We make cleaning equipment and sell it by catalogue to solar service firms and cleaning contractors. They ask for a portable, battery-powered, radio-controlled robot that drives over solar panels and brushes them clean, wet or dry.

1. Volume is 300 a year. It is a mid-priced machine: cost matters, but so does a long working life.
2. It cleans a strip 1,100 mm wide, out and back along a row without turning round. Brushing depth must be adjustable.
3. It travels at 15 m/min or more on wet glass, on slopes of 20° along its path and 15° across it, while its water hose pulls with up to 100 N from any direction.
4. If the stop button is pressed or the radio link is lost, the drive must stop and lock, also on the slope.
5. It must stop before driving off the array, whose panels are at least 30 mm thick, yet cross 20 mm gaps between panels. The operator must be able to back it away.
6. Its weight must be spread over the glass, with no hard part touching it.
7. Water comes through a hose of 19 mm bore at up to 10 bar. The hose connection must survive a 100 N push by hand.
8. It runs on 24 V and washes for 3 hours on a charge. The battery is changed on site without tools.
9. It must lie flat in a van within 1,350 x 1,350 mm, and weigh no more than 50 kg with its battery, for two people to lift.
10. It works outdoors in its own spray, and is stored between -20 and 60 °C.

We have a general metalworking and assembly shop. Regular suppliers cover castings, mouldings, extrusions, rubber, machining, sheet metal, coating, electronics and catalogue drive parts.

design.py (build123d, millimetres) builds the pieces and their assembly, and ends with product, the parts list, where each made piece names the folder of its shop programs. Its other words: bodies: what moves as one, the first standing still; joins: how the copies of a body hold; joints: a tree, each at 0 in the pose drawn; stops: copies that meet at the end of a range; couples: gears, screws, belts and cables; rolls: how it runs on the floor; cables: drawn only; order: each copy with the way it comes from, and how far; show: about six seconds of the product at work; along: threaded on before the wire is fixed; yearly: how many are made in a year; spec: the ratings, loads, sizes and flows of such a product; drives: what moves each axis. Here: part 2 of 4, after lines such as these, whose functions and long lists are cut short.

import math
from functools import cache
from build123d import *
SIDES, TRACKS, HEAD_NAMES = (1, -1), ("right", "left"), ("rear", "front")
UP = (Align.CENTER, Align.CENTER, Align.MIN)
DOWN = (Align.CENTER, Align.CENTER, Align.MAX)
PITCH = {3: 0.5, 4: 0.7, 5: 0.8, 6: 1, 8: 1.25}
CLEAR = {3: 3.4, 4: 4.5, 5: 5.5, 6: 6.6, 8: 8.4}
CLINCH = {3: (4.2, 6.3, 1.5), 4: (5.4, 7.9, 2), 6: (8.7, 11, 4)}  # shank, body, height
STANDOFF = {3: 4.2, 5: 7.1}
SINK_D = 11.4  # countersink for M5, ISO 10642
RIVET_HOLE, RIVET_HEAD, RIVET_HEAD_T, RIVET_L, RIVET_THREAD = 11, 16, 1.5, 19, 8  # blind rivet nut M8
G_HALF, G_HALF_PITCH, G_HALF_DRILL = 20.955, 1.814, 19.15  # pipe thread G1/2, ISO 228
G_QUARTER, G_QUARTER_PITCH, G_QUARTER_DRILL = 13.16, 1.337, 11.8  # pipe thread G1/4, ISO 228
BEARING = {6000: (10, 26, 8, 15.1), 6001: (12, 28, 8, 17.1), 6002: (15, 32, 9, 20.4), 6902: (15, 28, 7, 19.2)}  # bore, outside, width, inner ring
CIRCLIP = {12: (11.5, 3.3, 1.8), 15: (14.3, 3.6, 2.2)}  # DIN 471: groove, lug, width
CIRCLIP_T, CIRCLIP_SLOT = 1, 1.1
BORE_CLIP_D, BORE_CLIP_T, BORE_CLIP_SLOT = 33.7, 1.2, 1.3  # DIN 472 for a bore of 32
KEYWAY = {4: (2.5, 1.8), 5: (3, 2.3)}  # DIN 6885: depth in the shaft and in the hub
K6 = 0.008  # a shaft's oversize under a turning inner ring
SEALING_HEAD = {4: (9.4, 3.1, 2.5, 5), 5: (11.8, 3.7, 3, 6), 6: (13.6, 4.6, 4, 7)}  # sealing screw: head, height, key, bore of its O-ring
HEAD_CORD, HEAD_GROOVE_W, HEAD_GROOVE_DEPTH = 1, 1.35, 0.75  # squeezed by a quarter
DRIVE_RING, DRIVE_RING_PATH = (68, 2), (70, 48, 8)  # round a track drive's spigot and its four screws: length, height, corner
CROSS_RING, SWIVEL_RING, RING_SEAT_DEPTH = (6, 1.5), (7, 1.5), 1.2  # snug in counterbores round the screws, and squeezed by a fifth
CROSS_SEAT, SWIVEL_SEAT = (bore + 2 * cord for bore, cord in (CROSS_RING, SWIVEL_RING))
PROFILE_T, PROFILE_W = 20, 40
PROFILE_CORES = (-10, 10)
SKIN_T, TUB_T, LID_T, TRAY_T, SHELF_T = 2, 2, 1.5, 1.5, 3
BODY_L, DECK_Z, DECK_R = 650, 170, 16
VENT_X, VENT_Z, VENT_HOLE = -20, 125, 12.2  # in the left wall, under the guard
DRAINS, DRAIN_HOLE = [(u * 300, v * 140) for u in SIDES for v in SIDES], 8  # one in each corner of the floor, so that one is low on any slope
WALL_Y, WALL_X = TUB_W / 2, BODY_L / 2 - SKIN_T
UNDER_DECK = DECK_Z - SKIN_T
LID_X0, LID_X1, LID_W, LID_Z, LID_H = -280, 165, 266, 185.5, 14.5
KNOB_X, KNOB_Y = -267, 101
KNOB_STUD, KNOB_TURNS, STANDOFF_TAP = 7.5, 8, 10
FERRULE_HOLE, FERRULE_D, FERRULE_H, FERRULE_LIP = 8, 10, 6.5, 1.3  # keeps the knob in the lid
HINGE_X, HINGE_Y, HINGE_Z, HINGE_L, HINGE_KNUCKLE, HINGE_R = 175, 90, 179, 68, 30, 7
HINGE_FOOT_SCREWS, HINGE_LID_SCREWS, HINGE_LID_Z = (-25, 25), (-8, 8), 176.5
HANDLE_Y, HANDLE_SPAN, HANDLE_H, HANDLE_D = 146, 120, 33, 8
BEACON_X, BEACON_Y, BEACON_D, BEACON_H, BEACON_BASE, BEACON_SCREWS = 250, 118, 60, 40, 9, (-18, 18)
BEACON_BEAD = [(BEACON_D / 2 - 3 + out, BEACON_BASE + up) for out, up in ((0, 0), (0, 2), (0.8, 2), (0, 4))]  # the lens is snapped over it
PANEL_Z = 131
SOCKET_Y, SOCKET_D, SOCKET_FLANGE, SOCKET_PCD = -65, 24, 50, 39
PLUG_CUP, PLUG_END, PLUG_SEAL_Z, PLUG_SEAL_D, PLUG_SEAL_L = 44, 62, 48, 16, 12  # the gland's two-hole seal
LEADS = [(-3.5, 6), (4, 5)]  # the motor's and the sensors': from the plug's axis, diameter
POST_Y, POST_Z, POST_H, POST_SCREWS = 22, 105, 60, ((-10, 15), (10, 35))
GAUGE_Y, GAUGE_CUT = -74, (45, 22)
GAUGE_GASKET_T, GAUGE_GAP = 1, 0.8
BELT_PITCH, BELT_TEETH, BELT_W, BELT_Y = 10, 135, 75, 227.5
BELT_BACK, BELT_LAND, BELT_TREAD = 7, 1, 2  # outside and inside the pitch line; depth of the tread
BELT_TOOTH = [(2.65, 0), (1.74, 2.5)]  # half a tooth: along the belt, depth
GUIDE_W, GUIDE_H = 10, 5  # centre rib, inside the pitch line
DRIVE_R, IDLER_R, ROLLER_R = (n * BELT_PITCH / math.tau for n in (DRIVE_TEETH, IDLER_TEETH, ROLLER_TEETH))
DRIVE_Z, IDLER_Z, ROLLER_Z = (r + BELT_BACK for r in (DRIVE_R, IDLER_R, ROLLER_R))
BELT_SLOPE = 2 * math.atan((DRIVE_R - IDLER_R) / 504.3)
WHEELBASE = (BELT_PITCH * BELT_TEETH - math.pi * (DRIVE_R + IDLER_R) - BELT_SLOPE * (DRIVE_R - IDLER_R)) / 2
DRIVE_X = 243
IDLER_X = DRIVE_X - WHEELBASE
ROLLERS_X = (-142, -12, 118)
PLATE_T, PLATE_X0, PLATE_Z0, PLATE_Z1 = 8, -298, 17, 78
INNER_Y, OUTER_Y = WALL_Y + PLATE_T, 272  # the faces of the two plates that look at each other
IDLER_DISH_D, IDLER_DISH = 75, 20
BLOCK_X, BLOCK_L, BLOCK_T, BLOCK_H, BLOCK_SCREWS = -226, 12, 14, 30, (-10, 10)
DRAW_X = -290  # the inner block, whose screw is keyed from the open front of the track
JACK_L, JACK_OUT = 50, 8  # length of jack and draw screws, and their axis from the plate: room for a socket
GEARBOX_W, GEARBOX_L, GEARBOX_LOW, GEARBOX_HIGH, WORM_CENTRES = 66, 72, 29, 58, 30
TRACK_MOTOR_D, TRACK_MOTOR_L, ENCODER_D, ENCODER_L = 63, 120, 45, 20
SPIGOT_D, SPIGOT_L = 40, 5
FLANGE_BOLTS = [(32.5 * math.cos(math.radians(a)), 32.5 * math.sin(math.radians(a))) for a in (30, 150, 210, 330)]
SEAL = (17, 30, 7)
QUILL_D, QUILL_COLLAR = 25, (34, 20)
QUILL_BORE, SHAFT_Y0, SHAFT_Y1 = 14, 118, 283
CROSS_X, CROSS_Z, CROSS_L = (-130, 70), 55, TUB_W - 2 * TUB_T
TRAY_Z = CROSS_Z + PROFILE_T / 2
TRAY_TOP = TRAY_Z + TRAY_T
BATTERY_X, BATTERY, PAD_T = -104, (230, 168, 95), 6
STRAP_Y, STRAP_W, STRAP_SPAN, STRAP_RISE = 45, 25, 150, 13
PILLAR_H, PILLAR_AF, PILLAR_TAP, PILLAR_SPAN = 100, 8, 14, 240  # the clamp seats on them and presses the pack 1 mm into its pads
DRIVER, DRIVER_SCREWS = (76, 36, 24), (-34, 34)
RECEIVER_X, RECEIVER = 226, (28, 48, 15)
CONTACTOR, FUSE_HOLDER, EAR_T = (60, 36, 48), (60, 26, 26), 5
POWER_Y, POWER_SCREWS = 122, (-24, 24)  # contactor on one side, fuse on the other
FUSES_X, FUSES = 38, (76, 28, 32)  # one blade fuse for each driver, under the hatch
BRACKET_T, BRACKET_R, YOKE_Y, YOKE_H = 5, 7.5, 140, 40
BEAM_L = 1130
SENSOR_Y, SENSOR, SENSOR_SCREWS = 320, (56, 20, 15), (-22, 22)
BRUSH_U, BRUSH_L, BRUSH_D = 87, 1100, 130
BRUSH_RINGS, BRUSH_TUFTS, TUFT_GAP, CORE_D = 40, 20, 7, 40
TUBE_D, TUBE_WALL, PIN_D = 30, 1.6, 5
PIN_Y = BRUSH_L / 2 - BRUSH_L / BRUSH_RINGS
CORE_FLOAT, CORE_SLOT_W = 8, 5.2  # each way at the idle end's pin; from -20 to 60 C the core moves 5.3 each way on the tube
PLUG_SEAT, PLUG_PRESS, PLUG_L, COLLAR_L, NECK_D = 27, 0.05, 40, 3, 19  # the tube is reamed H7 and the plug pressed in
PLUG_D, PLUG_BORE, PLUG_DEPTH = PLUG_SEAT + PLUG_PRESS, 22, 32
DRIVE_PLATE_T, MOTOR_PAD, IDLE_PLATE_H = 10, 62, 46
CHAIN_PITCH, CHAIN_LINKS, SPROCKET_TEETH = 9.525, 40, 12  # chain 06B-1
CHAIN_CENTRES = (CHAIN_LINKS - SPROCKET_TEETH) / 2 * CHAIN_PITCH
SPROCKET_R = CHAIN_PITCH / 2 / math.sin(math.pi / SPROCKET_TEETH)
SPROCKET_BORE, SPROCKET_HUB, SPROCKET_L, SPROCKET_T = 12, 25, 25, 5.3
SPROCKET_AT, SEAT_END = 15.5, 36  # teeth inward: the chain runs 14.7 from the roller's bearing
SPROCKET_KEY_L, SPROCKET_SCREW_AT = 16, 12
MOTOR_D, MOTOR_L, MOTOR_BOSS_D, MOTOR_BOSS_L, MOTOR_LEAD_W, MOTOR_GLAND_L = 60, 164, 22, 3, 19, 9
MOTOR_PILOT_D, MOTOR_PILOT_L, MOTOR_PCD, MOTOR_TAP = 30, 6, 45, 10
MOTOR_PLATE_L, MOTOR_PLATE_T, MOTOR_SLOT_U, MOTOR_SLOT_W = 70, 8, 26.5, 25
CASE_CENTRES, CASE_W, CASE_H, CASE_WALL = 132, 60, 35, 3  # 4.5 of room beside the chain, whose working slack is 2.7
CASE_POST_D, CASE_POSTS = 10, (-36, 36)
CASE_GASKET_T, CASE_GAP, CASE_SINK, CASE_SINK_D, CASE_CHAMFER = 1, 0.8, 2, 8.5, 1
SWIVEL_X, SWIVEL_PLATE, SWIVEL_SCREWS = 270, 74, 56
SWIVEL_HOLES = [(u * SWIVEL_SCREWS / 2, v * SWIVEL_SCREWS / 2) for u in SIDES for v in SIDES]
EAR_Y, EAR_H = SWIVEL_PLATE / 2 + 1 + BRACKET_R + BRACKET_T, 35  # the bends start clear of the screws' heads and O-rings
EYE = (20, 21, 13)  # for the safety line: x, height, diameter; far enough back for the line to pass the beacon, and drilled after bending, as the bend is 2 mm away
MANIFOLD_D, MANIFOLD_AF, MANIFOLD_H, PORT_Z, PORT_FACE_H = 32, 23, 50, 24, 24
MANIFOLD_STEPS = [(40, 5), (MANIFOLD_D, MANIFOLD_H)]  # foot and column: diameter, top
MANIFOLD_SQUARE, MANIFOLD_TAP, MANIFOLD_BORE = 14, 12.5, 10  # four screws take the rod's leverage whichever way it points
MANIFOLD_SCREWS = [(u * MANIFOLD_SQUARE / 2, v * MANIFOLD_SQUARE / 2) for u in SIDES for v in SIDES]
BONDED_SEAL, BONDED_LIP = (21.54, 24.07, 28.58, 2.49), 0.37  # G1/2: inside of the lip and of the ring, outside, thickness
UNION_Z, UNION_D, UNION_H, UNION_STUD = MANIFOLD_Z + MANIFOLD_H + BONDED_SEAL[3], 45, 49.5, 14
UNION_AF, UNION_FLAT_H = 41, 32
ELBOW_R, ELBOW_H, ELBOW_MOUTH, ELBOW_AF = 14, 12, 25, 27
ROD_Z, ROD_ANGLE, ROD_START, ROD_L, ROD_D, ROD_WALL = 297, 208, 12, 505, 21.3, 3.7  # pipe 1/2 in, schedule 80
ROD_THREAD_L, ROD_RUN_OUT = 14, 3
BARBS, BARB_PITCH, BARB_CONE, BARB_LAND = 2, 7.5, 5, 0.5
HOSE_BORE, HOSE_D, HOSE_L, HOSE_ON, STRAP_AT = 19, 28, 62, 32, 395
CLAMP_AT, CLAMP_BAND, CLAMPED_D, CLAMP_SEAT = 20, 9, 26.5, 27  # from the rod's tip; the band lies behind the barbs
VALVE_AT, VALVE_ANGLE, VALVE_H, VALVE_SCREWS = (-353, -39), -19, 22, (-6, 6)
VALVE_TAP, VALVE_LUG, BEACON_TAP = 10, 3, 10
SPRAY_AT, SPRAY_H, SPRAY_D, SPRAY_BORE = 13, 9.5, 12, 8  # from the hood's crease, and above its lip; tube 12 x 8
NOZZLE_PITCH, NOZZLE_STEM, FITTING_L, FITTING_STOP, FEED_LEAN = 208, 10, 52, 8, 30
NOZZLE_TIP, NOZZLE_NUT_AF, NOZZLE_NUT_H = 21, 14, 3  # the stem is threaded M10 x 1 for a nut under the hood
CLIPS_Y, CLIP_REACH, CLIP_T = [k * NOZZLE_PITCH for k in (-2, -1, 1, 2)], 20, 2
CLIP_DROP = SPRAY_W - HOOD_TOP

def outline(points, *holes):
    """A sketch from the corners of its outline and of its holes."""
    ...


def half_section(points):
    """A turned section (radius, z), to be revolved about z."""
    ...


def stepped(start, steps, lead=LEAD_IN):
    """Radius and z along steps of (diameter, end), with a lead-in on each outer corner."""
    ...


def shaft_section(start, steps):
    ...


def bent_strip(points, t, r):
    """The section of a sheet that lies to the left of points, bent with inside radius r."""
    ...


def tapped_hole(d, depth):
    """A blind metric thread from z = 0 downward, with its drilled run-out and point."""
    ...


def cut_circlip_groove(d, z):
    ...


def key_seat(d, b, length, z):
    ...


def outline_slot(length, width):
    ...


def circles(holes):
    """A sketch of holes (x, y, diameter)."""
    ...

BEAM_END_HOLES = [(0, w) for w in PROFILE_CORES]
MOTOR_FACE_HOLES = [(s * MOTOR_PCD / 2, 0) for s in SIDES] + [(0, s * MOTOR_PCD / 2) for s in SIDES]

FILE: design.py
def make_idle_end_plate():
    with BuildPart() as plate:
        with BuildSketch() as sketch:
            with Locations((-PROFILE_T / 2, 0)):
                Rectangle(BRUSH_U + PROFILE_T / 2, IDLE_PLATE_H, align=(Align.MIN, Align.CENTER))
            fillet(sketch.vertices().group_by(Axis.X)[0], 3)
            with Locations((BRUSH_U, 0)):
                Circle(IDLE_PLATE_H / 2)
            add(circles([(BRUSH_U, 0, BEARING[6902][1])] + [(*at, CLEAR[5]) for at in BEAM_END_HOLES]), mode=Mode.SUBTRACT)
        extrude(amount=PLATE_T)
    return plate.part


TUBE_END = (BRUSH_L - BEAM_L) / 2
STUB_START, STUB_PIN = TUBE_END - PLUG_L, PIN_Y - BEAM_L / 2
PLUG_STEPS = [(PLUG_D, TUBE_END), (TUBE_D, TUBE_END + COLLAR_L), (NECK_D, 0)]
STUB_STEPS = PLUG_STEPS + [(15 + K6, PLATE_T + 3)]
DRIVE_STUB_STEPS = PLUG_STEPS + [(15 + K6, SPROCKET_AT), (SPROCKET_BORE - 0.02, SEAT_END)]
SPROCKET_KEY = (SPROCKET_BORE, 4, SPROCKET_KEY_L, (SPROCKET_AT + SEAT_END) / 2)
TUBE_SEAT = [(PLUG_SEAT / 2 + 0.3, BRUSH_L / 2), (PLUG_SEAT / 2, BRUSH_L / 2 - 0.3), (PLUG_SEAT / 2, BRUSH_L / 2 - PLUG_L - 1)]


def stub(steps):
    with BuildPart() as part:
        hollow = [(0, STUB_START + PLUG_DEPTH + 0.3 * PLUG_BORE), (PLUG_BORE / 2, STUB_START + PLUG_DEPTH), (PLUG_BORE / 2, STUB_START)]
        revolve(half_section([*hollow, *stepped(STUB_START, steps), (0, steps[-1][1])]), Axis.Z)
        cut_circlip_groove(15, BEARING[6902][2])
        with Locations((0, 0, STUB_PIN)):
            Cylinder(PIN_D / 2, TUBE_D, rotation=(0, 90, 0), mode=Mode.SUBTRACT)
    return part.part


def make_idle_stub():
    return stub(STUB_STEPS)


def make_drive_stub():
    with BuildPart() as part:
        add(stub(DRIVE_STUB_STEPS))
        extrude(key_seat(*SPROCKET_KEY), amount=4, mode=Mode.SUBTRACT)
    return part.part


def make_roller_tube():
    with BuildPart() as tube:
        Cylinder(TUBE_D / 2, BRUSH_L)
        Cylinder(TUBE_D / 2 - TUBE_WALL, BRUSH_L, mode=Mode.SUBTRACT)
        for s in SIDES:
            revolve(half_section([(r, s * z) for r, z in (*TUBE_SEAT, (0, TUBE_SEAT[-1][1]), (0, BRUSH_L / 2))]), Axis.Z, mode=Mode.SUBTRACT)
        with Locations((0, 0, -PIN_Y), (0, 0, PIN_Y)):
            Cylinder(PIN_D / 2, TUBE_D, rotation=(0, 90, 0), mode=Mode.SUBTRACT)
    return tube.part


def make_chain_case():
    """Its posts seat on the end plate at z = 0 and so set the gasket's squeeze."""
    top = CASE_GAP + CASE_H
    with BuildPart() as case:
        with BuildSketch(Plane.XY.offset(CASE_GAP)):
            SlotCenterToCenter(CASE_CENTRES, CASE_W)
        extrude(amount=CASE_H)
        chamfer(case.faces().sort_by(Axis.Z)[-1].edges(), CASE_CHAMFER)
        with BuildSketch():
            SlotCenterToCenter(CASE_CENTRES, CASE_W - 2 * CASE_WALL)
        extrude(amount=top - CASE_WALL, mode=Mode.SUBTRACT)
        with Locations(*[(u, 0) for u in CASE_POSTS]):
            Cylinder(CASE_POST_D / 2, top, align=UP)
        with Locations(*[(u, 0, top) for u in CASE_POSTS]):
            CounterBoreHole(CLEAR[4] / 2, CASE_SINK_D / 2, CASE_SINK)
    return case.part


def make_case_gasket():
    with BuildPart() as gasket:
        with BuildSketch():
            SlotCenterToCenter(CASE_CENTRES, CASE_W)
            SlotCenterToCenter(CASE_CENTRES, CASE_W - 2 * CASE_WALL - 2, mode=Mode.SUBTRACT)
        extrude(amount=CASE_GASKET_T)
    return gasket.part


# ---------------------------------------------------------------- water

def swivel_plate_blank():
    """Bent up on both sides into an ear for the safety line, which is clipped to the uphill one."""
    with BuildPart() as blank:
        extrude(Plane.YZ.offset(-SWIVEL_PLATE / 2) * bent_strip([(-EAR_Y, EAR_H), (-EAR_Y, 0), (EAR_Y, 0), (EAR_Y, EAR_H)], BRACKET_T, BRACKET_R),
                amount=SWIVEL_PLATE, dir=(1, 0, 0))
        fillet(blank.edges().filter_by(Axis.Y).group_by(Axis.Z)[-1], 8)
        extrude(Plane.XZ * circles([EYE]), amount=EAR_Y + 1, both=True, mode=Mode.SUBTRACT)
    return blank.part


def make_swivel_plate():
    with BuildPart() as plate:
        add(swivel_plate_blank())
        with Locations(*[Location((u, v, 0), (180, 0, 0)) for u, v in SWIVEL_HOLES]):
            CounterBoreHole(CLEAR[4] / 2, SWIVEL_SEAT / 2, RING_SEAT_DEPTH)  # for the O-rings round the deck's holes
        with Locations(*[Location((u, v, 0), (180, 0, 0)) for u, v in MANIFOLD_SCREWS]):
            CounterSinkHole(CLEAR[5] / 2, SINK_D / 2, counter_sink_angle=90)
    return plate.part


UNION_TAP, UNION_DRILL, MANIFOLD_DEPTH = 13, 17, 30


def make_manifold():
    """Takes the rotary union in a G1/2 port and feeds both heads through two G1/4 ports."""
    top = MANIFOLD_H
    bore = [(G_HALF / 2, top), (G_HALF / 2, top - UNION_TAP), (G_HALF_DRILL / 2, top - UNION_TAP), (G_HALF_DRILL / 2, top - UNION_DRILL),
            (MANIFOLD_BORE / 2, top - UNION_DRILL), (MANIFOLD_BORE / 2, top - MANIFOLD_DEPTH), (0, top - MANIFOLD_DEPTH - 0.3 * MANIFOLD_BORE), (0, 0)]
    with BuildPart() as manifold:
        revolve(half_section(stepped(0, MANIFOLD_STEPS) + bore), Axis.Z)
        with Locations(*[(s * MANIFOLD_AF, 0, PORT_Z) for s in SIDES]):
            Box(MANIFOLD_AF, MANIFOLD_D, PORT_FACE_H, mode=Mode.SUBTRACT)
        with Locations((0, 0, PORT_Z)):
            Cylinder(G_QUARTER / 2, MANIFOLD_D, rotation=(0, 90, 0), mode=Mode.SUBTRACT)
        with Locations(*[Location((u, v, 0), (180, 0, 0)) for u, v in MANIFOLD_SCREWS]):
            add(tapped_hole(5, MANIFOLD_TAP), mode=Mode.SUBTRACT)
    return manifold.part


ROD_CHAMFER, ROD_PLAIN = 1.3, ROD_THREAD_L + ROD_RUN_OUT
ROD_ROOT = [(G_HALF / 2 - ROD_CHAMFER, 0), (G_HALF / 2, ROD_CHAMFER), (G_HALF / 2, ROD_PLAIN), (ROD_D / 2, ROD_PLAIN + 1)]
BARB_STARTS = [ROD_L - k * BARB_PITCH for k in range(BARBS)]
BARB = [(HOSE_BORE / 2, 0), (ROD_D / 2, BARB_CONE), (ROD_D / 2, BARB_CONE + BARB_LAND), (HOSE_BORE / 2, BARB_CONE + BARB_LAND)]  # radius, and back from its start
ROD_TAIL = [(r, z - back) for z in BARB_STARTS for r, back in BARB] + [(d / 2, ROD_L - CLAMP_SEAT) for d in (HOSE_BORE, ROD_D)]  # from the tip


def make_hose_rod():
    """Pipe with a G1/2 thread, which runs out without a relief, and a barbed tail for a 19 mm hose."""
    with BuildPart() as rod:
        revolve(half_section(ROD_ROOT + ROD_TAIL[::-1] + [(ROD_D / 2 - ROD_WALL, ROD_L), (ROD_D / 2 - ROD_WALL, 0)]), Axis.Z)
    return rod.part


LONG_TUBE_L, SHORT_TUBE_L = NOZZLE_PITCH - 2 * FITTING_STOP, NOZZLE_PITCH / 2 - 2 * FITTING_STOP


def spray_tube(length):
    with BuildPart() as tube:
        Cylinder(SPRAY_D / 2, length)
        Cylinder(SPRAY_BORE / 2, length, mode=Mode.SUBTRACT)
    return tube.part


def make_long_spray_tube():
    return spray_tube(LONG_TUBE_L)


def make_short_spray_tube():
    return spray_tube(SHORT_TUBE_L)


# ---------------------------------------------------------------- standard parts

def hexagon(across):
    with BuildSketch() as sketch:
        RegularPolygon(across / 2, 6, major_radius=False)
    return sketch.sketch


def shank(d, length):
    return [(0, -length), (d / 2 - 0.6, -length), (d / 2, 0.6 - length), (d / 2, 0)]


def socket_screw(section, key, top, depth):
    with BuildPart() as screw:
        revolve(half_section(section), Axis.Z)
        extrude(Plane.XY.offset(top - depth) * hexagon(key), amount=2 * depth, mode=Mode.SUBTRACT)
    return screw.part


@cache
def make_button_screw(d, length, flange=0):
    """ISO 7380; with a flange, ISO 7380-2."""
    head, high, key = {4: (7.6, 2.2, 2.5), 5: (9.5, 2.75, 3), 6: (10.5, 3.3, 4), 8: (14, 4.4, 5)}[d]
    rim = [(flange / 2, 0), (flange / 2, 0.35 * high)] if flange else [(head / 2, 0), (head / 2, 0.15 * high)]
    dome = [(0.45 * head, 0.4 * high), (0.35 * head, 0.75 * high), (0.62 * key, high), (0, high)]
    return socket_screw(shank(d, length) + rim + dome, key, high, 0.6 * high)


@cache
def make_cap_screw(d, length):
    head, key = {4: (7, 3), 5: (8.5, 4), 6: (10, 5)}[d]
    return socket_screw(shank(d, length) + [(head / 2, 0), (head / 2, 0.9 * d), (head / 2 - 0.1 * d, d), (0, d)], key, d, 0.55 * d)


@cache
def make_sealing_screw(d, length):
    """A socket pan head with a groove in its underside for a captive O-ring."""
    head, high, key, bore = SEALING_HEAD[d]
    r0, r1 = bore / 2, bore / 2 + HEAD_GROOVE_W
    groove = [(r0, 0), (r0, HEAD_GROOVE_DEPTH), (r1, HEAD_GROOVE_DEPTH), (r1, 0)]
    return socket_screw(shank(d, length) + groove + [(head / 2, 0), (head / 2, 0.5 * high), (0.4 * head, 0.8 * high), (0.62 * key, high), (0, high)], key, high, 0.6 * high)


@cache
def make_o_ring(bore, cord):  # as it is before it is squeezed
    with BuildPart() as ring:
        Torus((bore + cord) / 2, cord / 2)
    return ring.part


def make_drive_ring():  # an O-ring as it lies in its oblong groove
    with BuildPart() as ring:
        with BuildSketch(Plane.XZ), Locations((DRIVE_RING_PATH[0] / 2, 0)):
            Circle(DRIVE_RING[1] / 2)
        sweep(path=outline_rounded(*DRIVE_RING_PATH).wire())
    return ring.part


def make_countersunk_screw(length):
    return socket_screw(shank(5, length)[:-1] + [(2.5, -3.1), (5.6, 0), (0, 0)], 3, 0, 2.2)


def make_set_screw(length):
    return socket_screw(shank(5, length) + [(0, 0)], 2.5, 0, 2.3)


def make_pan_screw(length):
    with BuildPart() as screw:
        revolve(half_section(shank(3, length) + [(2.8, 0), (2.8, 1.1), (1.6, 2.4), (0, 2.4)]), Axis.Z)
        with Locations((0, 0, 2.4)):
            Box(3, 0.7, 2.6, mode=Mode.SUBTRACT)
            Box(0.7, 3, 2.6, mode=Mode.SUBTRACT)
    return screw.part


def make_jack_screw():
    with BuildPart() as screw:
        revolve(half_section(shank(6, JACK_L) + [(0, 0)]), Axis.Z)
        extrude(hexagon(10), amount=4)
    return screw.part


def make_nut(d, across, high):
    with BuildPart() as nut:
        extrude(hexagon(across), amount=high)
        Cylinder(d / 2, 3 * high, mode=Mode.SUBTRACT)
    return nut.part


def make_ring(bore, d, high):
    with BuildPart() as ring:
        extrude(circles([(0, 0, d)]), amount=high)
        Cylinder(bore / 2, 2 * high, mode=Mode.SUBTRACT)
    return ring.part


@cache
def make_clinch_nut(d):
    neck, body, high = CLINCH[d]
    with BuildPart() as nut:
        revolve(half_section([(d / 2, -0.9), (neck / 2, -0.9), (neck / 2, 0), (body / 2, 0), (body / 2, high), (d / 2, high)]), Axis.Z)
    return nut.part


def make_slot_nut():
    """A hammer nut, turned; the slot runs along x, and z = 0 bears under its lips."""
    with BuildPart() as nut:
        extrude(Plane.YZ * outline([(-5, 0), (-5, -2.1), (-4, -3.1), (4, -3.1), (5, -2.1), (5, 0)]), amount=2.9, both=True)
        Box(5.8, 5.8, 1.3, align=UP)
        Cylinder(2.5, 10, mode=Mode.SUBTRACT)
    return nut.part


def make_bearing(number):
    """Inner and outer ring of a sealed ball bearing."""
    bore, d, wide, ring = BEARING[number]
    race = [(0, wide / 2 - 1.5), (1.2, wide / 2 - 0.8), (1.2, wide / 2 + 0.8), (0, wide / 2 + 1.5)]  # the path of the balls
    with BuildPart() as inner:
        revolve(half_section([(bore / 2 + 0.3, 0), (ring / 2, 0), *[(ring / 2 + r, z) for r, z in race], (ring / 2, wide), (bore / 2 + 0.3, wide), (bore / 2, wide - 0.3), (bore / 2, 0.3)]), Axis.Z)
    with BuildPart() as outer:
        revolve(half_section([(ring / 2 + 0.05, 0.3), (d / 2 - 2.2, 0.3), (d / 2 - 2.2, 0), *stepped(0, [(d, wide)], 0.3),
                              (d / 2 - 2.2, wide), (d / 2 - 2.2, wide - 0.3), (ring / 2 + 0.05, wide - 0.3), *[(ring / 2 + 0.05 + r, z) for r, z in race[::-1]]]), Axis.Z)
    return inner.part, outer.part


def make_circlip(d):
    groove, lug, wide = CIRCLIP[d]
    with BuildPart() as clip:
        with BuildSketch():
            with Locations((0, 0.2 * wide)):
                Circle(groove / 2 + 0.8 * wide)
            Rectangle(10, groove / 2 + lug, align=(Align.CENTER, Align.MAX))
            Circle(groove / 2 + lug, mode=Mode.INTERSECT)
            Circle(groove / 2, mode=Mode.SUBTRACT)
            Rectangle(3.3, d, align=(Align.CENTER, Align.MAX), mode=Mode.SUBTRACT)
            add(circles([(s * 3.3, -groove / 2 - 0.9, 1.7) for s in SIDES]), mode=Mode.SUBTRACT)
        extrude(amount=CIRCLIP_T)
    return clip.part


def make_bore_circlip():
    with BuildPart() as clip:
        with BuildSketch():
            Circle(BORE_CLIP_D / 2)
            with Locations((0, -0.6)):
                Circle(BORE_CLIP_D / 2 - 2.6, mode=Mode.SUBTRACT)
            add(circles([(s * 5.8, -12.9, 5) for s in SIDES]))
            Rectangle(6.6, BORE_CLIP_D, align=(Align.CENTER, Align.MAX), mode=Mode.SUBTRACT)
            add(circles([(s * 5.8, -12.9, 2.5) for s in SIDES]), mode=Mode.SUBTRACT)
        extrude(amount=BORE_CLIP_T)
    return clip.part


def make_key(b, length):
    with BuildPart() as key:
        extrude(outline_slot(length, b), amount=b)
    return key.part


def make_shaft_seal():
    r, out, wide = SEAL[0] / 2, SEAL[1] / 2, SEAL[2]
    with BuildPart() as seal:
        revolve(half_section([(out - 0.5, 0), (out, 0.7), (out, wide), (out - 1.8, wide), (out - 1.8, 2), (r + 2.3, 2), (r + 2.3, 6.6), (r + 1.6, 6.6), (r, 5.2), (r, 4.8),
                              (r + 1.4, 2), (r + 1.5, 0)]), Axis.Z)
    return seal.part


def make_spring_pin():
    with BuildPart() as pin:
        revolve(half_section([(PIN_D / 2 - 1, -CORE_D / 2), *stepped(-CORE_D / 2, [(PIN_D, CORE_D / 2)]), (PIN_D / 2 - 1, CORE_D / 2)]), Axis.Z)
        Box(0.6, PIN_D, CORE_D, align=(Align.CENTER, Align.MAX, Align.CENTER), mode=Mode.SUBTRACT)
    return pin.part


def make_rivet_nut():  # the fold behind the lug isn't drawn
    """Its head stands on z = 0, and is the face that the yoke is clamped against."""
    r, head, neck = RIVET_HOLE / 2, RIVET_HEAD / 2, RIVET_THREAD - RIVET_L
    return turned([(4, -RIVET_L), (r - 0.5, -RIVET_L), (r, 0.5 - RIVET_L), (r, 0), (head, 0), (head, RIVET_HEAD_T - 0.8), (head - 0.8, RIVET_HEAD_T),
                   (4.5, RIVET_HEAD_T), (4.5, neck), (4, neck)])


def make_knob_standoff():  # blind, so that no water runs down its thread
    r, high = STANDOFF[5] / 2, LID_Z - LID_T - UNDER_DECK
    return turned([(0, 0), (r, 0), (r, high), (2.5, high), (2.5, high - STANDOFF_TAP), (0, high - STANDOFF_TAP)])


def make_pillar():
    with BuildPart() as pillar:
        extrude(hexagon(PILLAR_AF), amount=PILLAR_H)
        with Locations((0, 0, 0), (0, 0, PILLAR_H)):
            Cylinder(2.5, 2 * PILLAR_TAP, mode=Mode.SUBTRACT)
    return pillar.part


def make_bonded_seal():
    """The steel ring, and its rubber lip as it is before tightening."""
    bore, web, d, t = BONDED_SEAL
    r, w = bore / 2, web / 2 - 0.01
    crest = [r + share * (w - r) for share in (0.25, 0.5)]
    lower = [(r, 0.3 * t), *[(c, -BONDED_LIP) for c in crest], (w, 0)]
    return make_ring(web, d, t), turned(lower + [(c, t - z) for c, z in lower[::-1]])


def make_pad():
    with BuildPart() as pad:
        Cone(5, 6, PAD_T, align=DOWN)
    return pad.part


def star_grip():
    with BuildPart() as grip:
        with BuildSketch(Plane.XY.offset(4)) as star:
            Circle(12)
            with PolarLocations(13.5, 6):
                Circle(4, mode=Mode.SUBTRACT)
            fillet(star.vertices(), 1.5)
        extrude(amount=7)
        chamfer(grip.faces().sort_by(Axis.Z)[-1].edges(), 0.8)
    return grip.part


def make_star_knob():
    with BuildPart() as knob:
        add(star_grip())
        revolve(half_section(shank(5, 10) + [(6, 0), (6, 4), (0, 4)]), Axis.Z)
    return knob.part


KNOB_NECK_Z = FERRULE_H - FERRULE_LIP - KNOB_TURNS * PITCH[5]


def make_captive_knob():
    """Its skirt slides over the ferrule. Unscrewed, its thread hangs on the ferrule's lip, and the lid is lifted by it."""
    with BuildPart() as knob:
        add(star_grip())
        with Locations((0, 0, 0.5)):
            Cylinder(FERRULE_D / 2 + 1.5, 4, align=UP)
        Cylinder(FERRULE_D / 2 + 0.1, FERRULE_H, align=UP, mode=Mode.SUBTRACT)
        revolve(half_section(shank(5, KNOB_STUD)[:-1] + [(2.5, KNOB_NECK_Z), (1.9, KNOB_NECK_Z), (1.9, FERRULE_H), (0, FERRULE_H)]), Axis.Z)
    return knob.part


def make_knob_ferrule():  # clinched into the lid
    lip = FERRULE_H - FERRULE_LIP
    return turned([(2.7, -LID_T), (FERRULE_HOLE / 2, -LID_T), (FERRULE_HOLE / 2, 0), (FERRULE_D / 2, 0), (FERRULE_D / 2, FERRULE_H), (1.95, FERRULE_H), (1.95, lip), (2.7, lip)])


# ---------------------------------------------------------------- bought drive parts

def on_belt(s, h):
    """The point (x, z) that lies s along the track belt from under the idler, and h outside its pitch line."""
    s %= BELT_PITCH * BELT_TEETH
    wrap = DRIVE_R * (math.pi + BELT_SLOPE)
    if s < WHEELBASE:
        return IDLER_X + s, BELT_BACK - h
    if s < 2 * WHEELBASE + wrap:
        angle, run = min(s - WHEELBASE, wrap) / DRIVE_R, max(s - WHEELBASE - wrap, 0)
        return DRIVE_X + (DRIVE_R + h) * math.sin(angle) + run * math.cos(angle), DRIVE_Z - (DRIVE_R + h) * math.cos(angle) + run * math.sin(angle)
    angle = (s - BELT_PITCH * BELT_TEETH) / IDLER_R
    return IDLER_X + (IDLER_R + h) * math.sin(angle), IDLER_Z - (IDLER_R + h) * math.cos(angle)


def belt_loop(shape):
    """The corners of an outline that repeats shape (along, height) at every tooth."""
    return [on_belt(k * BELT_PITCH + u, h) for k in range(BELT_TEETH) for u, h in shape]


def make_track_belt():
    """Teeth and a guide rib inside, rubber ribs outside."""
    teeth = belt_loop([(side * u, -BELT_LAND - depth) for side in (-1, 1) for u, depth in BELT_TOOTH[::-side]])
    ribs = belt_loop([(-3.5, BELT_BACK - BELT_TREAD), (-2.5, BELT_BACK), (2.5, BELT_BACK), (3.5, BELT_BACK - BELT_TREAD)])
    with BuildPart() as belt:
        extrude(outline(belt_loop([(0, 2)]), belt_loop([(5, -GUIDE_H)])).moved(Pos(Z=-GUIDE_W / 2)), amount=GUIDE_W, clean=False)
        extrude(outline(ribs, teeth).moved(Pos(Z=-BELT_W / 2)), amount=BELT_W, clean=False)
    return belt.part


def make_track_gearmotor():
    """Worm gearbox about z with a flange face on each side; motor and encoder point to -x."""
    with BuildPart() as case:
        with BuildSketch(), Locations((0, (GEARBOX_HIGH - GEARBOX_LOW) / 2)):
            RectangleRounded(GEARBOX_L, GEARBOX_HIGH + GEARBOX_LOW, 8)
        extrude(amount=GEARBOX_W / 2, both=True)
        Cylinder(SPIGOT_D / 2 - 0.03, GEARBOX_W + 2 * SPIGOT_L - 2)
        with Locations(Location((-GEARBOX_L / 2 + 8, WORM_CENTRES, 0), (0, -90, 0))):
            Cylinder(TRACK_MOTOR_D / 2, TRACK_MOTOR_L + 8, align=UP)
            Cylinder(ENCODER_D / 2, TRACK_MOTOR_L + ENCODER_L + 8, align=UP)
        Cylinder(QUILL_D / 2 + 0.05, 2 * GEARBOX_W, mode=Mode.SUBTRACT)
        Cylinder(QUILL_COLLAR[0] / 2 + 0.05, QUILL_COLLAR[1] + 0.1, mode=Mode.SUBTRACT)
        with Locations(*[(u, w, s * GEARBOX_W / 2) for u, w in FLANGE_BOLTS for s in SIDES]):
            Cylinder(3, 26, mode=Mode.SUBTRACT)
    return case.part


def make_gearmotor_quill():
    with BuildPart() as quill:
        Cylinder(QUILL_D / 2, GEARBOX_W)
        Cylinder(QUILL_COLLAR[0] / 2, QUILL_COLLAR[1])  # the worm wheel's hub
        Cylinder(QUILL_BORE / 2, GEARBOX_W, mode=Mode.SUBTRACT)
        Box(QUILL_BORE / 2 + KEYWAY[5][1], 5, GEARBOX_W, align=(Align.MIN, Align.CENTER, Align.CENTER), mode=Mode.SUBTRACT)
    return quill.part


def make_brush_gearmotor():
    """Its face seats on z = 0; planetary head, motor and end cap lie below. The shaft's lip seal lies in the pilot."""
    r, pilot, boss = MOTOR_D / 2, MOTOR_PILOT_D / 2 - 0.03, MOTOR_BOSS_D / 2
    with BuildPart() as case:
        revolve(half_section([(0, -MOTOR_L - MOTOR_BOSS_L), (boss - 1, -MOTOR_L - MOTOR_BOSS_L), (boss, -MOTOR_L), (r - 4, -MOTOR_L), (r, 4 - MOTOR_L), (r, 20 - MOTOR_L),
                              (r - 0.8, 20 - MOTOR_L), (r - 0.8, -54), (r, -54), (r, 0), (pilot, 0), (pilot, MOTOR_PILOT_L), (6.05, MOTOR_PILOT_L), (6.05, -12), (0, -12)]), Axis.Z)
        with BuildSketch(Plane.XY.offset(-MOTOR_L)), Locations((0, MOTOR_LEAD_W)):
            add(hexagon(12))
        extrude(amount=-MOTOR_BOSS_L)
        with Locations((0, MOTOR_LEAD_W, -MOTOR_L)):
            Cone(4.5, 5.8, MOTOR_GLAND_L, align=DOWN)  # the lead's gland
        with Locations(*[(s * MOTOR_LEAD_W, 0, -MOTOR_L) for s in SIDES]):
            Cylinder(3.5, 2, align=DOWN)  # heads of the tie bolts
        with Locations(*MOTOR_FACE_HOLES):
            Cylinder(2.5, MOTOR_TAP, align=DOWN, mode=Mode.SUBTRACT)
    return case.part


def make_brush_motor_shaft():
    with BuildPart() as shaft:
        revolve(shaft_section(-11.9 - MOTOR_PLATE_T, [(SPROCKET_BORE, SEAT_END)]), Axis.Z)
        extrude(key_seat(*SPROCKET_KEY), amount=4, mode=Mode.SUBTRACT)
    return shaft.part


def make_sprocket():
    """The toothed face lies on z = 0; a tooth gap, the keyway and the set screw point along +x."""
    with BuildPart() as sprocket:
        with BuildSketch():
            Circle(SPROCKET_R + 1.9)
            with PolarLocations(SPROCKET_R, SPROCKET_TEETH):
                Circle(3.25, mode=Mode.SUBTRACT)
                add(outline([(-1.3, -2.95), (3, -4.8), (3, 4.8), (-1.3, 2.95)]), mode=Mode.SUBTRACT)
        extrude(amount=SPROCKET_T)
        Cylinder(SPROCKET_HUB / 2, SPROCKET_L, align=UP)
        Cylinder(SPROCKET_BORE / 2, SPROCKET_L, align=UP, mode=Mode.SUBTRACT)
        Box(SPROCKET_BORE / 2 + KEYWAY[4][1], 4, SPROCKET_L, align=(Align.MIN, Align.CENTER, Align.MIN), mode=Mode.SUBTRACT)
        with Locations(Location((0, 0, SPROCKET_SCREW_AT), (0, 90, 0))):
            Cylinder(2.5, SPROCKET_HUB, align=UP, mode=Mode.SUBTRACT)
    return sprocket.part


def chain_pins():
    """The pins, from the top of the sprocket at the origin clockwise round the one at x = CHAIN_CENTRES."""
    run, pins = CHAIN_CENTRES / CHAIN_PITCH, []
    for s in range(CHAIN_LINKS // 2):
        pins.append(Vector(min(s, run) * CHAIN_PITCH, 0) + Vector(0, SPROCKET_R).rotate(Axis.Z, -max(s - run, 0) * 360 / SPROCKET_TEETH))
    return pins + [Vector(CHAIN_CENTRES, 0) - p for p in pins]


def make_chain():
    pins = chain_pins()
    links = [Location((p + q) / 2, (0, 0, math.degrees(math.atan2(q.Y - p.Y, q.X - p.X)))) for p, q in zip(pins, pins[1:] + pins[:1])]
    with BuildPart() as chain:
        for first, z, t in ((0, 2.86, 1.4), (0, -4.26, 1.4), (1, 4.3, 1.05), (1, -5.35, 1.05)):  # inner and outer plates
            with BuildSketch(Plane.XY.offset(z)), Locations(*links[first::2]):
                SlotCenterToCenter(CHAIN_PITCH, 8.26)
            extrude(amount=t)
        with Locations(*pins):
            Cylinder(6.35 / 2, 5.72)
            Cylinder(3.28 / 2, 13.5)
    return chain.part


def make_brush():
    """A polypropylene core, which doesn't swell, with staggered rings of nylon tufts. The drive end's pin fixes it; at the idle end it floats on a slot."""
    pitch, half = BRUSH_L / BRUSH_RINGS, 180 / BRUSH_TUFTS
    tuft = [(CORE_D / 2 + 3, 0), (BRUSH_D / 2, 0.18), (BRUSH_D / 2, 1.82)]
    star = outline([tuple(Vector(r, 0).rotate(Axis.Z, (2 * k + f) * half))[:2] for k in range(BRUSH_TUFTS) for r, f in tuft]).face()
    ring = Solid.extrude(star.make_holes([Wire.make_circle(CORE_D / 2 - 1)]), (0, 0, pitch - TUFT_GAP))
    slot = Plane((0, 0, -PIN_Y), x_dir=(0, 0, 1), z_dir=(1, 0, 0)) * outline_slot(2 * CORE_FLOAT + CORE_SLOT_W, CORE_SLOT_W)
    with BuildPart() as brush:
        Cylinder(CORE_D / 2, BRUSH_L)
        Cylinder(TUBE_D / 2 + 0.2, BRUSH_L, mode=Mode.SUBTRACT)
        with Locations((0, 0, PIN_Y)):
            Cylinder(PIN_D / 2, CORE_D, rotation=(0, 90, 0), mode=Mode.SUBTRACT)
        add([Location((0, 0, k * pitch + (TUFT_GAP - BRUSH_L) / 2), (0, 0, k % 2 * half)) * ring for k in range(BRUSH_RINGS)], clean=False)
        extrude(slot, amount=BRUSH_D, both=True, clean=False, mode=Mode.SUBTRACT)
    return brush.part


# ---------------------------------------------------------------- bought fittings

def make_handle():
    half = HANDLE_SPAN / 2
    with BuildPart() as handle:
        with BuildLine(Plane.XZ) as path:
            FilletPolyline((-half, 0), (-half, HANDLE_H), (half, HANDLE_H), (half, 0), radius=10)
        sweep(circles([(-half, 0, HANDLE_D)]), path=path.line)
        with Locations((-half, 0), (half, 0)):
            Cone(7.5, HANDLE_D / 2 + 0.5, 7, align=UP)
            Cylinder(2.5, 12, align=UP, mode=Mode.SUBTRACT)
    return handle.part

# Lid hinge: its axis is y through the origin
def make_hinge_foot():
    base = DECK_Z - HINGE_Z
    with BuildPart() as foot:
        with BuildSketch(Plane.XZ) as side:
            with Locations((0.5, (HINGE_R + base) / 2)):
                Rectangle(2 * HINGE_R + 3, HINGE_R - base)
            chamfer(side.vertices().group_by(Axis.Y)[-1], 4)
        extrude(amount=HINGE_L / 2, both=True)
        with Locations((0, 0, -HINGE_R - 0.5)):
            Box(40, HINGE_KNUCKLE + 0.4, 30, align=UP, mode=Mode.SUBTRACT)
        Cylinder(2, HINGE_L - 2, rotation=(90, 0, 0))
        with Locations(*[(0, v, base) for v in HINGE_FOOT_SCREWS]):
            Cylinder(2, 8, align=UP, mode=Mode.SUBTRACT)
    return foot.part


def make_hinge_leaf():
    wall = LID_X1 - HINGE_X
    with BuildPart() as leaf:
        with BuildSketch(Plane.XZ):
            Circle(HINGE_R)
            add(outline([(wall, -6.5), (0, -6.5), (0, HINGE_R), (wall, HINGE_R)]))
            Circle(2.03, mode=Mode.SUBTRACT)
        extrude(amount=HINGE_KNUCKLE / 2, both=True)
        with Locations(*[Location((wall, v, HINGE_LID_Z - HINGE_Z), (0, 90, 0)) for v in HINGE_LID_SCREWS]):
            Cylinder(2, 7, align=UP, mode=Mode.SUBTRACT)
    return leaf.part


def make_beacon_base():
    with BuildPart() as base:
        Cylinder(BEACON_D / 2 + 1, BEACON_BASE, align=UP)
        revolve(half_section([(BEACON_D / 2 - 5, BEACON_BASE), *BEACON_BEAD, (BEACON_D / 2 - 5, BEACON_BEAD[-1][1])]), Axis.Z)
        with Locations(*[(0, v) for v in BEACON_SCREWS]):
            Cylinder(5, BEACON_TAP + 2, align=UP)
            Cylinder(2, BEACON_TAP, align=UP, mode=Mode.SUBTRACT)
    return base.part


def make_beacon_lens():
    r = BEACON_D / 2
    ribs = [p for z in range(BEACON_BASE + 3, BEACON_H - 7, 4) for p in ((r, z), (r - 0.8, z + 1), (r, z + 2))]
    with BuildPart() as lens:
        revolve(half_section([(r - 3, BEACON_BASE), (r, BEACON_BASE), *ribs, (r, BEACON_H - 5), (r - 1.5, BEACON_H - 2.3), (r - 5, BEACON_H - 1), (0, BEACON_H),
                              (0, BEACON_H - 2), (r - 5, BEACON_H - 4), (r - 3, BEACON_H - 6), *BEACON_BEAD[:0:-1]]), Axis.Z)
    return lens.part


def make_union_body():
    """Its hexagon seats on the bonded seal at z = 0."""
    r = UNION_D / 2
    with BuildPart() as body:
        revolve(half_section([(6, -UNION_STUD), (G_HALF / 2 - 1, -UNION_STUD), (G_HALF / 2, 1 - UNION_STUD), (G_HALF / 2, 6), (r - 2, 6), (r, 8), (r, UNION_H - 3),
                              (r - 3, UNION_H), (10.05, UNION_H), (10.05, 14), (6, 14)]), Axis.Z)
        with Locations(*[(s * UNION_AF, 0, 0) for s in SIDES]):
            Box(UNION_AF, UNION_D, UNION_FLAT_H, align=UP, mode=Mode.SUBTRACT)  # spanner flats
        extrude(hexagon(30), amount=6)
        Cylinder(6, 20, mode=Mode.SUBTRACT)
    return body.part


def make_union_head():
    """The turning spindle with its square elbow, whose G1/2 port looks along +x."""
    port = ROD_Z - UNION_Z
    with BuildPart() as head:
        with BuildSketch(Plane.XY.offset(UNION_H + 0.5)) as block:
            Rectangle(2 * ELBOW_R, 2 * ELBOW_R)
            chamfer(block.vertices(), 4)
        extrude(amount=port + ELBOW_H + 3 - UNION_H - 0.5)
        chamfer(head.faces().sort_by(Axis.Z)[-1].edges(), 3)
        revolve(half_section([(0, 14.05), (10, 14.05), (10, port), (0, port)]), Axis.Z)
        with Locations(Location((0, 0, port), (0, 90, 0))):
            Cylinder(ELBOW_AF / 2 - 0.5, ELBOW_MOUTH, align=UP)
        extrude(Plane((ELBOW_MOUTH, 0, port), x_dir=(0, 1, 0), z_dir=(-1, 0, 0)) * hexagon(ELBOW_AF), amount=9)
        with Locations(Location((0, 0, port), (0, 90, 0))):
            Cylinder(7, 40, align=UP, mode=Mode.SUBTRACT)
        with Locations(Location((ROD_START, 0, port), (0, 90, 0))):
            Cylinder(G_HALF / 2, 40, align=UP, mode=Mode.SUBTRACT)
        Cylinder(6, port + 5, align=UP, mode=Mode.SUBTRACT)
    return head.part


def make_supply_hose_end():
    """As it lies on the rod: stretched over the barbs, and squeezed by a sixth under the clamp's band."""
    start, band = ROD_L - HOSE_ON, [ROD_L - CLAMP_AT + s * CLAMP_BAND / 2 for s in (-1, 1)]
    outside = [(HOSE_D / 2, start), (HOSE_D / 2, band[0] - 2), *[(CLAMPED_D / 2, z) for z in band], (HOSE_D / 2, band[1] + 2), (HOSE_D / 2, start + HOSE_L)]
    return turned(outside + [(HOSE_BORE / 2, start + HOSE_L), *ROD_TAIL, (ROD_D / 2, start)])


def make_hose_clamp():
    with BuildPart() as clamp:
        Cylinder(CLAMPED_D / 2 + 0.8, CLAMP_BAND)
        with Locations((0, CLAMPED_D / 2 + 4, 0)):
            Box(14, 8, CLAMP_BAND)
            Cylinder(3.5, 22, rotation=(0, 90, 0))
        Cylinder(CLAMPED_D / 2, 12, mode=Mode.SUBTRACT)
    return clamp.part


def make_hose_strap():
    """Wound round the rod, which runs along x, with its free end pointing back toward the swivel."""
    with BuildPart() as strap:
        with BuildSketch(Plane.XY.offset(-4)):
            SlotArc(Edge.make_three_point_arc((0, 14), (-65, 27), (-132, 56)), 20)
        extrude(amount=2)
        with BuildSketch(Plane.XY), Locations((0, 16)):
            RectangleRounded(26, 16, 5)
        revolve(axis=Axis.X)
        Cylinder(ROD_D / 2 + 0.03, 60, rotation=(0, 90, 0), mode=Mode.SUBTRACT)
    return strap.part


def push_in_end(stop, end):
    """Radius and z of a push-in socket for the spray tube, outside first, then in to the tube's stop."""
    r = SPRAY_H
    return [(r - 1, stop), (r, stop + 2), (r, end - 5), (r - 2.5, end - 5), (r - 2.5, end - 2.5), (r - 0.5, end - 2.5), (r - 0.5, end), (SPRAY_D / 2, end), (SPRAY_D / 2, stop)]


def push_in_run(half=FITTING_L / 2, stop=FITTING_STOP):
    """A straight body along z with a socket at each end."""
    end = push_in_end(stop, half)
    outside, inside = end[:7], end[7:] + [(SPRAY_BORE / 2, stop)]
    loop = [(r, -z) for r, z in outside[::-1]] + outside + inside + [(r, -z) for r, z in inside[::-1]]
    return revolve(half_section(loop), Axis.Z, mode=Mode.PRIVATE)


def make_push_in_fitting():  # the poppet that the tube holds open isn't drawn
    with BuildPart() as fitting:
        revolve(half_section([(4.25, -7), (G_QUARTER / 2 - 0.8, -7), (G_QUARTER / 2, -6.2), (G_QUARTER / 2, 3), *push_in_end(3, 26), (4.25, 3)]), Axis.Z)
        with BuildSketch():
            add(hexagon(20))
            Circle(SPRAY_D / 2, mode=Mode.SUBTRACT)
        extrude(amount=5.5)
    return fitting.part


def make_nozzle_tee():
    """The tube runs along y; the fan nozzle points down through the hood, which is clamped between its shoulder and a nut."""
    with BuildPart() as tee:
        add(push_in_run(), rotation=(90, 0, 0))
        with Locations((0, 0, -SPRAY_BORE / 2 - 1)):
            Cylinder(7, SPRAY_H - SPRAY_BORE / 2 - 1, align=DOWN)
            Cylinder(NOZZLE_STEM / 2, NOZZLE_TIP - SPRAY_BORE / 2 - 1, align=DOWN)
        Cylinder(0.8, 30, align=DOWN, mode=Mode.SUBTRACT)
    return tee.part


def make_feed_tee():
    with BuildPart() as tee:
        add(push_in_run(), rotation=(90, 0, 0))
        revolve(half_section([(SPRAY_BORE / 2, 5), (7, 5), *push_in_end(11, 29), (SPRAY_BORE / 2, 11)]), Axis.Z)
        Cylinder(SPRAY_BORE / 2 - 0.5, 12, align=UP, mode=Mode.SUBTRACT)
    return tee.part


def make_line_plug():
    with BuildPart() as plug:
        revolve(shaft_section(FITTING_STOP, [(SPRAY_D, FITTING_L / 2 + 1), (15, FITTING_L / 2 + 4)]), Axis.Z)
    return plug.part


def make_p_clip():
    """The tube runs along y through the origin; the screw goes through the foot at -x."""
    with BuildPart() as clip:
        with Locations((-CLIP_REACH, 0, -CLIP_DROP)):
            Cylinder(6, CLIP_T, align=UP)
        extrude(Plane.XZ * bent_strip([(-CLIP_REACH, -CLIP_DROP), (-11, -CLIP_DROP), (-4.5, -5.5)], CLIP_T, 2), amount=6, both=True)
        Cylinder(SPRAY_H - 0.5, 13, rotation=(90, 0, 0))
        Cylinder(SPRAY_D / 2, 13, rotation=(90, 0, 0), mode=Mode.SUBTRACT)
        with Locations((-CLIP_REACH, 0)):
            Cylinder(CLEAR[4] / 2, 30, mode=Mode.SUBTRACT)
    return clip.part


def make_valve_body():
    """The water runs along x through the origin."""
    with BuildPart() as body:
        add(push_in_run(38, 20), rotation=(0, 90, 0))
        Cylinder(11, 26)
        Box(18, 21, VALVE_H, align=DOWN)
        Cylinder(SPRAY_BORE / 2, 40, rotation=(0, 90, 0), mode=Mode.SUBTRACT)
        with Locations((0, 0, -7)):
            Cylinder(7.03, 30, align=UP, mode=Mode.SUBTRACT)
            Cylinder(7.63, 13.05, align=UP, mode=Mode.SUBTRACT)  # the plug's chamber
        with Locations(*[(0, v, -VALVE_H) for v in VALVE_SCREWS]):
            Cylinder(2, VALVE_TAP, align=UP, mode=Mode.SUBTRACT)
        with Locations((0, 9, 13)):
            Box(VALVE_LUG, 3, 2.5, align=UP)  # ends the handle's quarter turn
    return body.part


def make_valve_handle():
    with BuildPart() as handle:
        revolve(half_section([(0, -6.95), (7.6, -6.95), (7.6, 6), (7, 6), (7, 13.05), (10, 13.05), (10, 18), (0, 18)]), Axis.Z)
        extrude(Plane.XY.offset(16) * outline_slot(44, 7), amount=10)
        Cylinder(SPRAY_BORE / 2, 20, rotation=(0, 90, 0), mode=Mode.SUBTRACT)
        with BuildSketch(Plane.XY.offset(13)):
            with Locations((-VALVE_LUG / 2, -VALVE_LUG / 2)):
                Rectangle(13, 13, align=Align.MIN)
            Circle(7.2, mode=Mode.SUBTRACT)
        extrude(amount=2.8, mode=Mode.SUBTRACT)
    return handle.part


# ---------------------------------------------------------------- bought electrics; panel parts seat on z = 0 and go in toward -z

def turned(points):
    with BuildPart() as part:
        revolve(half_section(points), Axis.Z)
    return part.part


def make_socket():
    r, rim = SOCKET_D / 2, SOCKET_FLANGE / 2
    with BuildPart() as socket:
        revolve(half_section([(0, -20), (r - 3, -20), (r - 3, -12), (r, -12), (r, 0), (rim, 0), (rim, 2), (rim - 0.8, 2.8), (rim - 2, 2.8), (rim - 2, 1.8), (16, 1.8),
                              (16, 3.5), (r, 3.5), (r, 17), (r - 2, 17), (r - 2, 6), (0, 6)]), Axis.Z)
        with Locations((0, 0, 1.8)), PolarLocations(SOCKET_PCD / 2, 3, 90):
            Cone(2.8, 1.8, 2.4, align=UP)  # heads of the flange's screws
    return socket.part


def make_plug():
    """A fluted coupling ring, a shell, and a gland M20 whose nut squeezes the two-hole seal."""
    r, seal, mouth, seal_top = SOCKET_D / 2, PLUG_SEAL_D / 2, PLUG_SEAL_D / 2 - 0.8, PLUG_SEAL_Z + PLUG_SEAL_L
    with BuildPart() as plug:
        extrude(Plane.XY.offset(50) * hexagon(22), amount=7)
        Cylinder(seal, 2 * PLUG_END, mode=Mode.SUBTRACT)
        revolve(half_section([(0, 6), (r - 2.1, 6), (r - 2.1, 17), (r, 17), (r, 7), (15, 7), (15.5, 8), (15.5, 21), (13, 22), (13, 40), (10, 46), (10, 50), (10.8, 50),
                              (10.8, 58), (8.5, PLUG_END), (mouth, PLUG_END), (mouth, seal_top), (seal, seal_top), (seal, PLUG_SEAL_Z), (mouth, PLUG_SEAL_Z),
                              (mouth, PLUG_CUP), (0, PLUG_CUP)]), Axis.Z)
        with Locations((0, 0, 10)), PolarLocations(16.7, 12):
            Cylinder(2, 12, align=UP, mode=Mode.SUBTRACT)
    return plug.part


def make_plug_seal():  # as the gland's nut squeezes it on to both leads
    with BuildPart() as seal:
        with BuildSketch(Plane.XY.offset(PLUG_SEAL_Z)):
            Circle(PLUG_SEAL_D / 2)
            add(circles([(offset, 0, d) for offset, d in LEADS]), mode=Mode.SUBTRACT)
        extrude(amount=PLUG_SEAL_L)
    return seal.part


def make_stop_body():
    with BuildPart() as body:
        revolve(half_section([(0, -22), (11, -22), (11, 0), (14.75, 0), (14.75, 5), (12, 7), (0, 7)]), Axis.Z)
        with Locations((0, 0, -22)):
            Box(15, 15, 22, align=DOWN)  # two contacts, normally closed
    return body.part


def make_stop_head():
    return turned([(0, 7), (8, 7), (8, 12), (15, 12), (15, 17), (12, 20), (0, 21.5)])


def make_power_switch():
    return turned([(0, -32), (8, -32), (8, -18), (9.5, -18), (9.5, 0), (11, 0), (11, 1), (9, 2.5), (7.5, 2.5), (7.5, 4), (0, 4)])


def make_gland():
    with BuildPart() as gland:
        revolve(half_section([(0, -8), (6, -8), (6, 5.5), (8.35, 5.5), (8.35, 16), (6, 22), (0, 22)]), Axis.Z)
        extrude(hexagon(15), amount=3.5)
        Cylinder(2.6, 50, mode=Mode.SUBTRACT)
    return gland.part


def make_breather():  # its membrane lets the air out and keeps the water off
    with BuildPart() as vent:
        revolve(half_section([(0, -8), (6, -8), (6, 3), (7.8, 3), (7.8, 5), (6.8, 6), (0, 6)]), Axis.Z)
        extrude(hexagon(16), amount=3)
    return vent.part


def make_drain_valve():
    """A rubber duckbill that snaps into the floor: it lets water out and keeps spray from coming up. Its rim is notched down to the floor."""
    r = DRAIN_HOLE / 2
    with BuildPart() as valve:
        revolve(half_section([(0, 1), (r + 2.5, 1), (r + 2.5, 0), (r, 0), (r, -TUB_T), (r + 0.7, -TUB_T), (r - 0.4, -5), (r - 0.4, -11), (0, -11)]), Axis.Z)
        for s in SIDES:
            extrude(Plane.XZ * outline([(s * r, -5), (s * 0.7, -11), (s * r, -11)]), amount=r, both=True, mode=Mode.SUBTRACT)
        extrude(Plane.XZ * outline([(-2, 1), (-2, -6), (-0.1, -10), (-0.1, -11), (0.1, -11), (0.1, -10), (2, -6), (2, 1)]), amount=2, both=True, mode=Mode.SUBTRACT)
        Box(4 * r, 3, 1, align=UP, mode=Mode.SUBTRACT)
    return valve.part


def make_aerial():
    return turned([(0, -12), (3.175, -12), (3.175, 0), (5, 0), (5, 9), (4, 12), (3.5, 36), (2, 38), (0, 38)])


def gauge_bezel():
    return outline_rounded(GAUGE_CUT[0] + 5, GAUGE_CUT[1] + 6, 2)


def make_gauge_gasket():  # squeezed by a fifth
    with BuildPart() as gasket:
        extrude(gauge_bezel(), amount=GAUGE_GASKET_T)
        extrude(outline_rounded(*GAUGE_CUT, 0.5), amount=GAUGE_GASKET_T, mode=Mode.SUBTRACT)
    return gasket.part


def make_gauge():
    with BuildPart() as gauge:
        extrude(Plane.XY.offset(GAUGE_GAP) * gauge_bezel(), amount=2.5)
        extrude(Plane.XY.offset(GAUGE_GAP) * outline_rounded(GAUGE_CUT[0] - 0.3, GAUGE_CUT[1] - 0.3, 1), amount=-20 - GAUGE_GAP)
        with Locations((0, 0, GAUGE_GAP + 2.5)):
            Box(GAUGE_CUT[0] - 6, GAUGE_CUT[1] - 5, 1, mode=Mode.SUBTRACT)  # display
        half = GAUGE_CUT[0] / 2
        for s in SIDES:  # spring barbs behind the panel
            extrude(Plane.XZ * outline([(s * (half - 1), -SKIN_T), (s * (half + 0.6), -SKIN_T), (s * (half - 1), -12)]), amount=4, both=True)
    return gauge.part


def outline_rounded(length, width, r):
    with BuildSketch() as sketch:
        RectangleRounded(length, width, r)
    return sketch.sketch


def make_battery():
    with BuildPart() as battery:
        Box(*BATTERY, align=UP)
        fillet(battery.edges(), 6)
        with Locations((BATTERY[0] / 2, -45, BATTERY[2] - 22)):
            Box(16, 24, 12, align=(Align.MIN, Align.CENTER, Align.CENTER))  # keyed XT90 outlet with its plug
        top = BATTERY[2]
        strap = bent_strip([(-STRAP_SPAN / 2, top - 3), (15 - STRAP_SPAN / 2, top + STRAP_RISE), (STRAP_SPAN / 2 - 15, top + STRAP_RISE), (STRAP_SPAN / 2, top - 3)], 2, 10)
        for s in SIDES:  # webbing handles, one each side of the clamp; they pull up further when lifted
            extrude(Plane.XZ.offset(s * STRAP_Y) * strap, amount=STRAP_W / 2, both=True)
    return battery.part


def eared_box(size, ear_t, holes, d):
    """A module on a base with a screw hole in each ear."""
    length, wide, high = size
    with BuildPart() as box:
        extrude(outline_rounded(length, wide, 3), amount=ear_t)
        extrude(outline_rounded(holes[1] - holes[0] - 2.4 * d, wide, 2), amount=high)
        extrude(circles([(u, 0, CLEAR[d]) for u in holes]), amount=ear_t, mode=Mode.SUBTRACT)
    return box.part


def make_motor_driver():
    with BuildPart() as driver:
        add(eared_box(DRIVER, 3, DRIVER_SCREWS, 3))
        with Locations((0, 0, DRIVER[2])), GridLocations(5, 0, 7, 1):
            Box(2.5, DRIVER[1], 16, mode=Mode.SUBTRACT)  # cooling fins between the terminals
    return driver.part


def make_contactor():
    return eared_box(CONTACTOR, EAR_T, POWER_SCREWS, 5)


def make_fuse_holder():
    return eared_box(FUSE_HOLDER, EAR_T, POWER_SCREWS, 5)


def make_drive_fuses():  # under a clip-on cover
    return eared_box(FUSES, 3, DRIVER_SCREWS, 3)


def make_edge_sensor():
    """Its back seats on z = 0, and its closed transducer looks along -y."""
    with BuildPart() as sensor:
        add(eared_box(SENSOR, EAR_T, SENSOR_SCREWS, 5))
        with Locations(Location((0, -SENSOR[1] / 2, SENSOR[2] / 2), (90, 0, 0))):
            Cylinder(6, 1, mode=Mode.SUBTRACT)
    return sensor.part


def make_receiver():
    with BuildPart() as receiver:
        extrude(outline_rounded(*RECEIVER[:2], 3), amount=RECEIVER[2])
    return receiver.part


# ---------------------------------------------------------------- places

def outward(s, x, y, z):
    """A place on side s whose z looks away from the robot's middle."""
    return Location((x, s * y, z), (-90 * s, 0, 0))


def inward(s, x, y, z):
    return Location((x, s * y, z), (90 * s, 0, 0))


def upright(x, y, z):
    """A place for what is sketched in side view: its y is up."""
    return Location((x, y, z), (90, 0, 0))


def hanging(x, y, z):
    return Location((x, y, z), (180, 0, 0))


def facing(at, x_dir, z_dir):
    return Location(Plane(at, x_dir=x_dir, z_dir=z_dir))


def on_wall(end, y, z=PANEL_Z, depth=0):
    """A place on the rear (1) or front (-1) apron, looking out."""
    return facing((end * (BODY_L / 2 - depth), y, z), (0, end, 0), (end, 0, 0))


def in_mesh(x, r):
    """The middle of a track wheel, turned so that its first gap meets a tooth of the belt."""
    return Location((x, 0, r + BELT_BACK), (0, 90 - math.degrees((IDLER_X - x) % BELT_PITCH / r), 0))


FLIP = Rot(180, 0, 0)
ENDS = [Rot(0, 0, 0), Rot(0, 0, 180)]  # rear and front
SHAFTS = [in_mesh(DRIVE_X, DRIVE_R) * outward(s, 0, 0, 0) for s in SIDES]
FLANGES = [outward(s, DRIVE_X, 0, DRIVE_Z) for s in SIDES]
IDLERS = [in_mesh(IDLER_X, IDLER_R) * outward(s, 0, BELT_Y, 0) for s in SIDES]
ROLLERS = [in_mesh(x, ROLLER_R) * outward(s, 0, BELT_Y, 0) for s in SIDES for x in ROLLERS_X]
IDLER_BEARINGS = [at * turn * Pos(Z=BELT_W / 2 - IDLER_DISH - BEARING[6000][2]) for at in IDLERS for turn in (FLIP, Pos())]
ROLLER_BEARINGS = [at * turn * Pos(Z=BELT_W / 2 - BEARING[6000][2]) for at in ROLLERS for turn in (FLIP, Pos())]
DRAW_BLOCKS, BLOCKS = ([outward(s, x, y, IDLER_Z) for s in SIDES] for x, y in ((DRAW_X, INNER_Y), (BLOCK_X, OUTER_Y + PLATE_T)))
JACKS = [at * Location((0, 0, JACK_OUT), (0, 90, 0)) * Rot(0, 0, 30) for at in BLOCKS]
VENT = outward(-1, VENT_X, WALL_Y, VENT_Z)
FUSE_BLOCK = Location((FUSES_X, 0, TRAY_TOP), (0, 0, 90))
KNOBS = [Pos(KNOB_X, s * KNOB_Y, LID_Z) for s in SIDES]
POWER = [Location((CROSS_X[0] + PROFILE_CORES[1], s * POWER_Y, TRAY_Z), (0, 0, 90)) for s in SIDES]  # contactor, fuse
HINGES = [Pos(HINGE_X, s * HINGE_Y, HINGE_Z) for s in SIDES]
POST_FIXINGS = [end * facing((BODY_L / 2, POST_Y + v, POST_Z + h), (0, 0, 1), (-1, 0, 0)) for end in ENDS for v, h in POST_SCREWS]
SHELF_Z = POST_Z + POST_H
VALVE = Location((*VALVE_AT, SHELF_Z + SHELF_T + VALVE_H), (0, 0, VALVE_ANGLE))
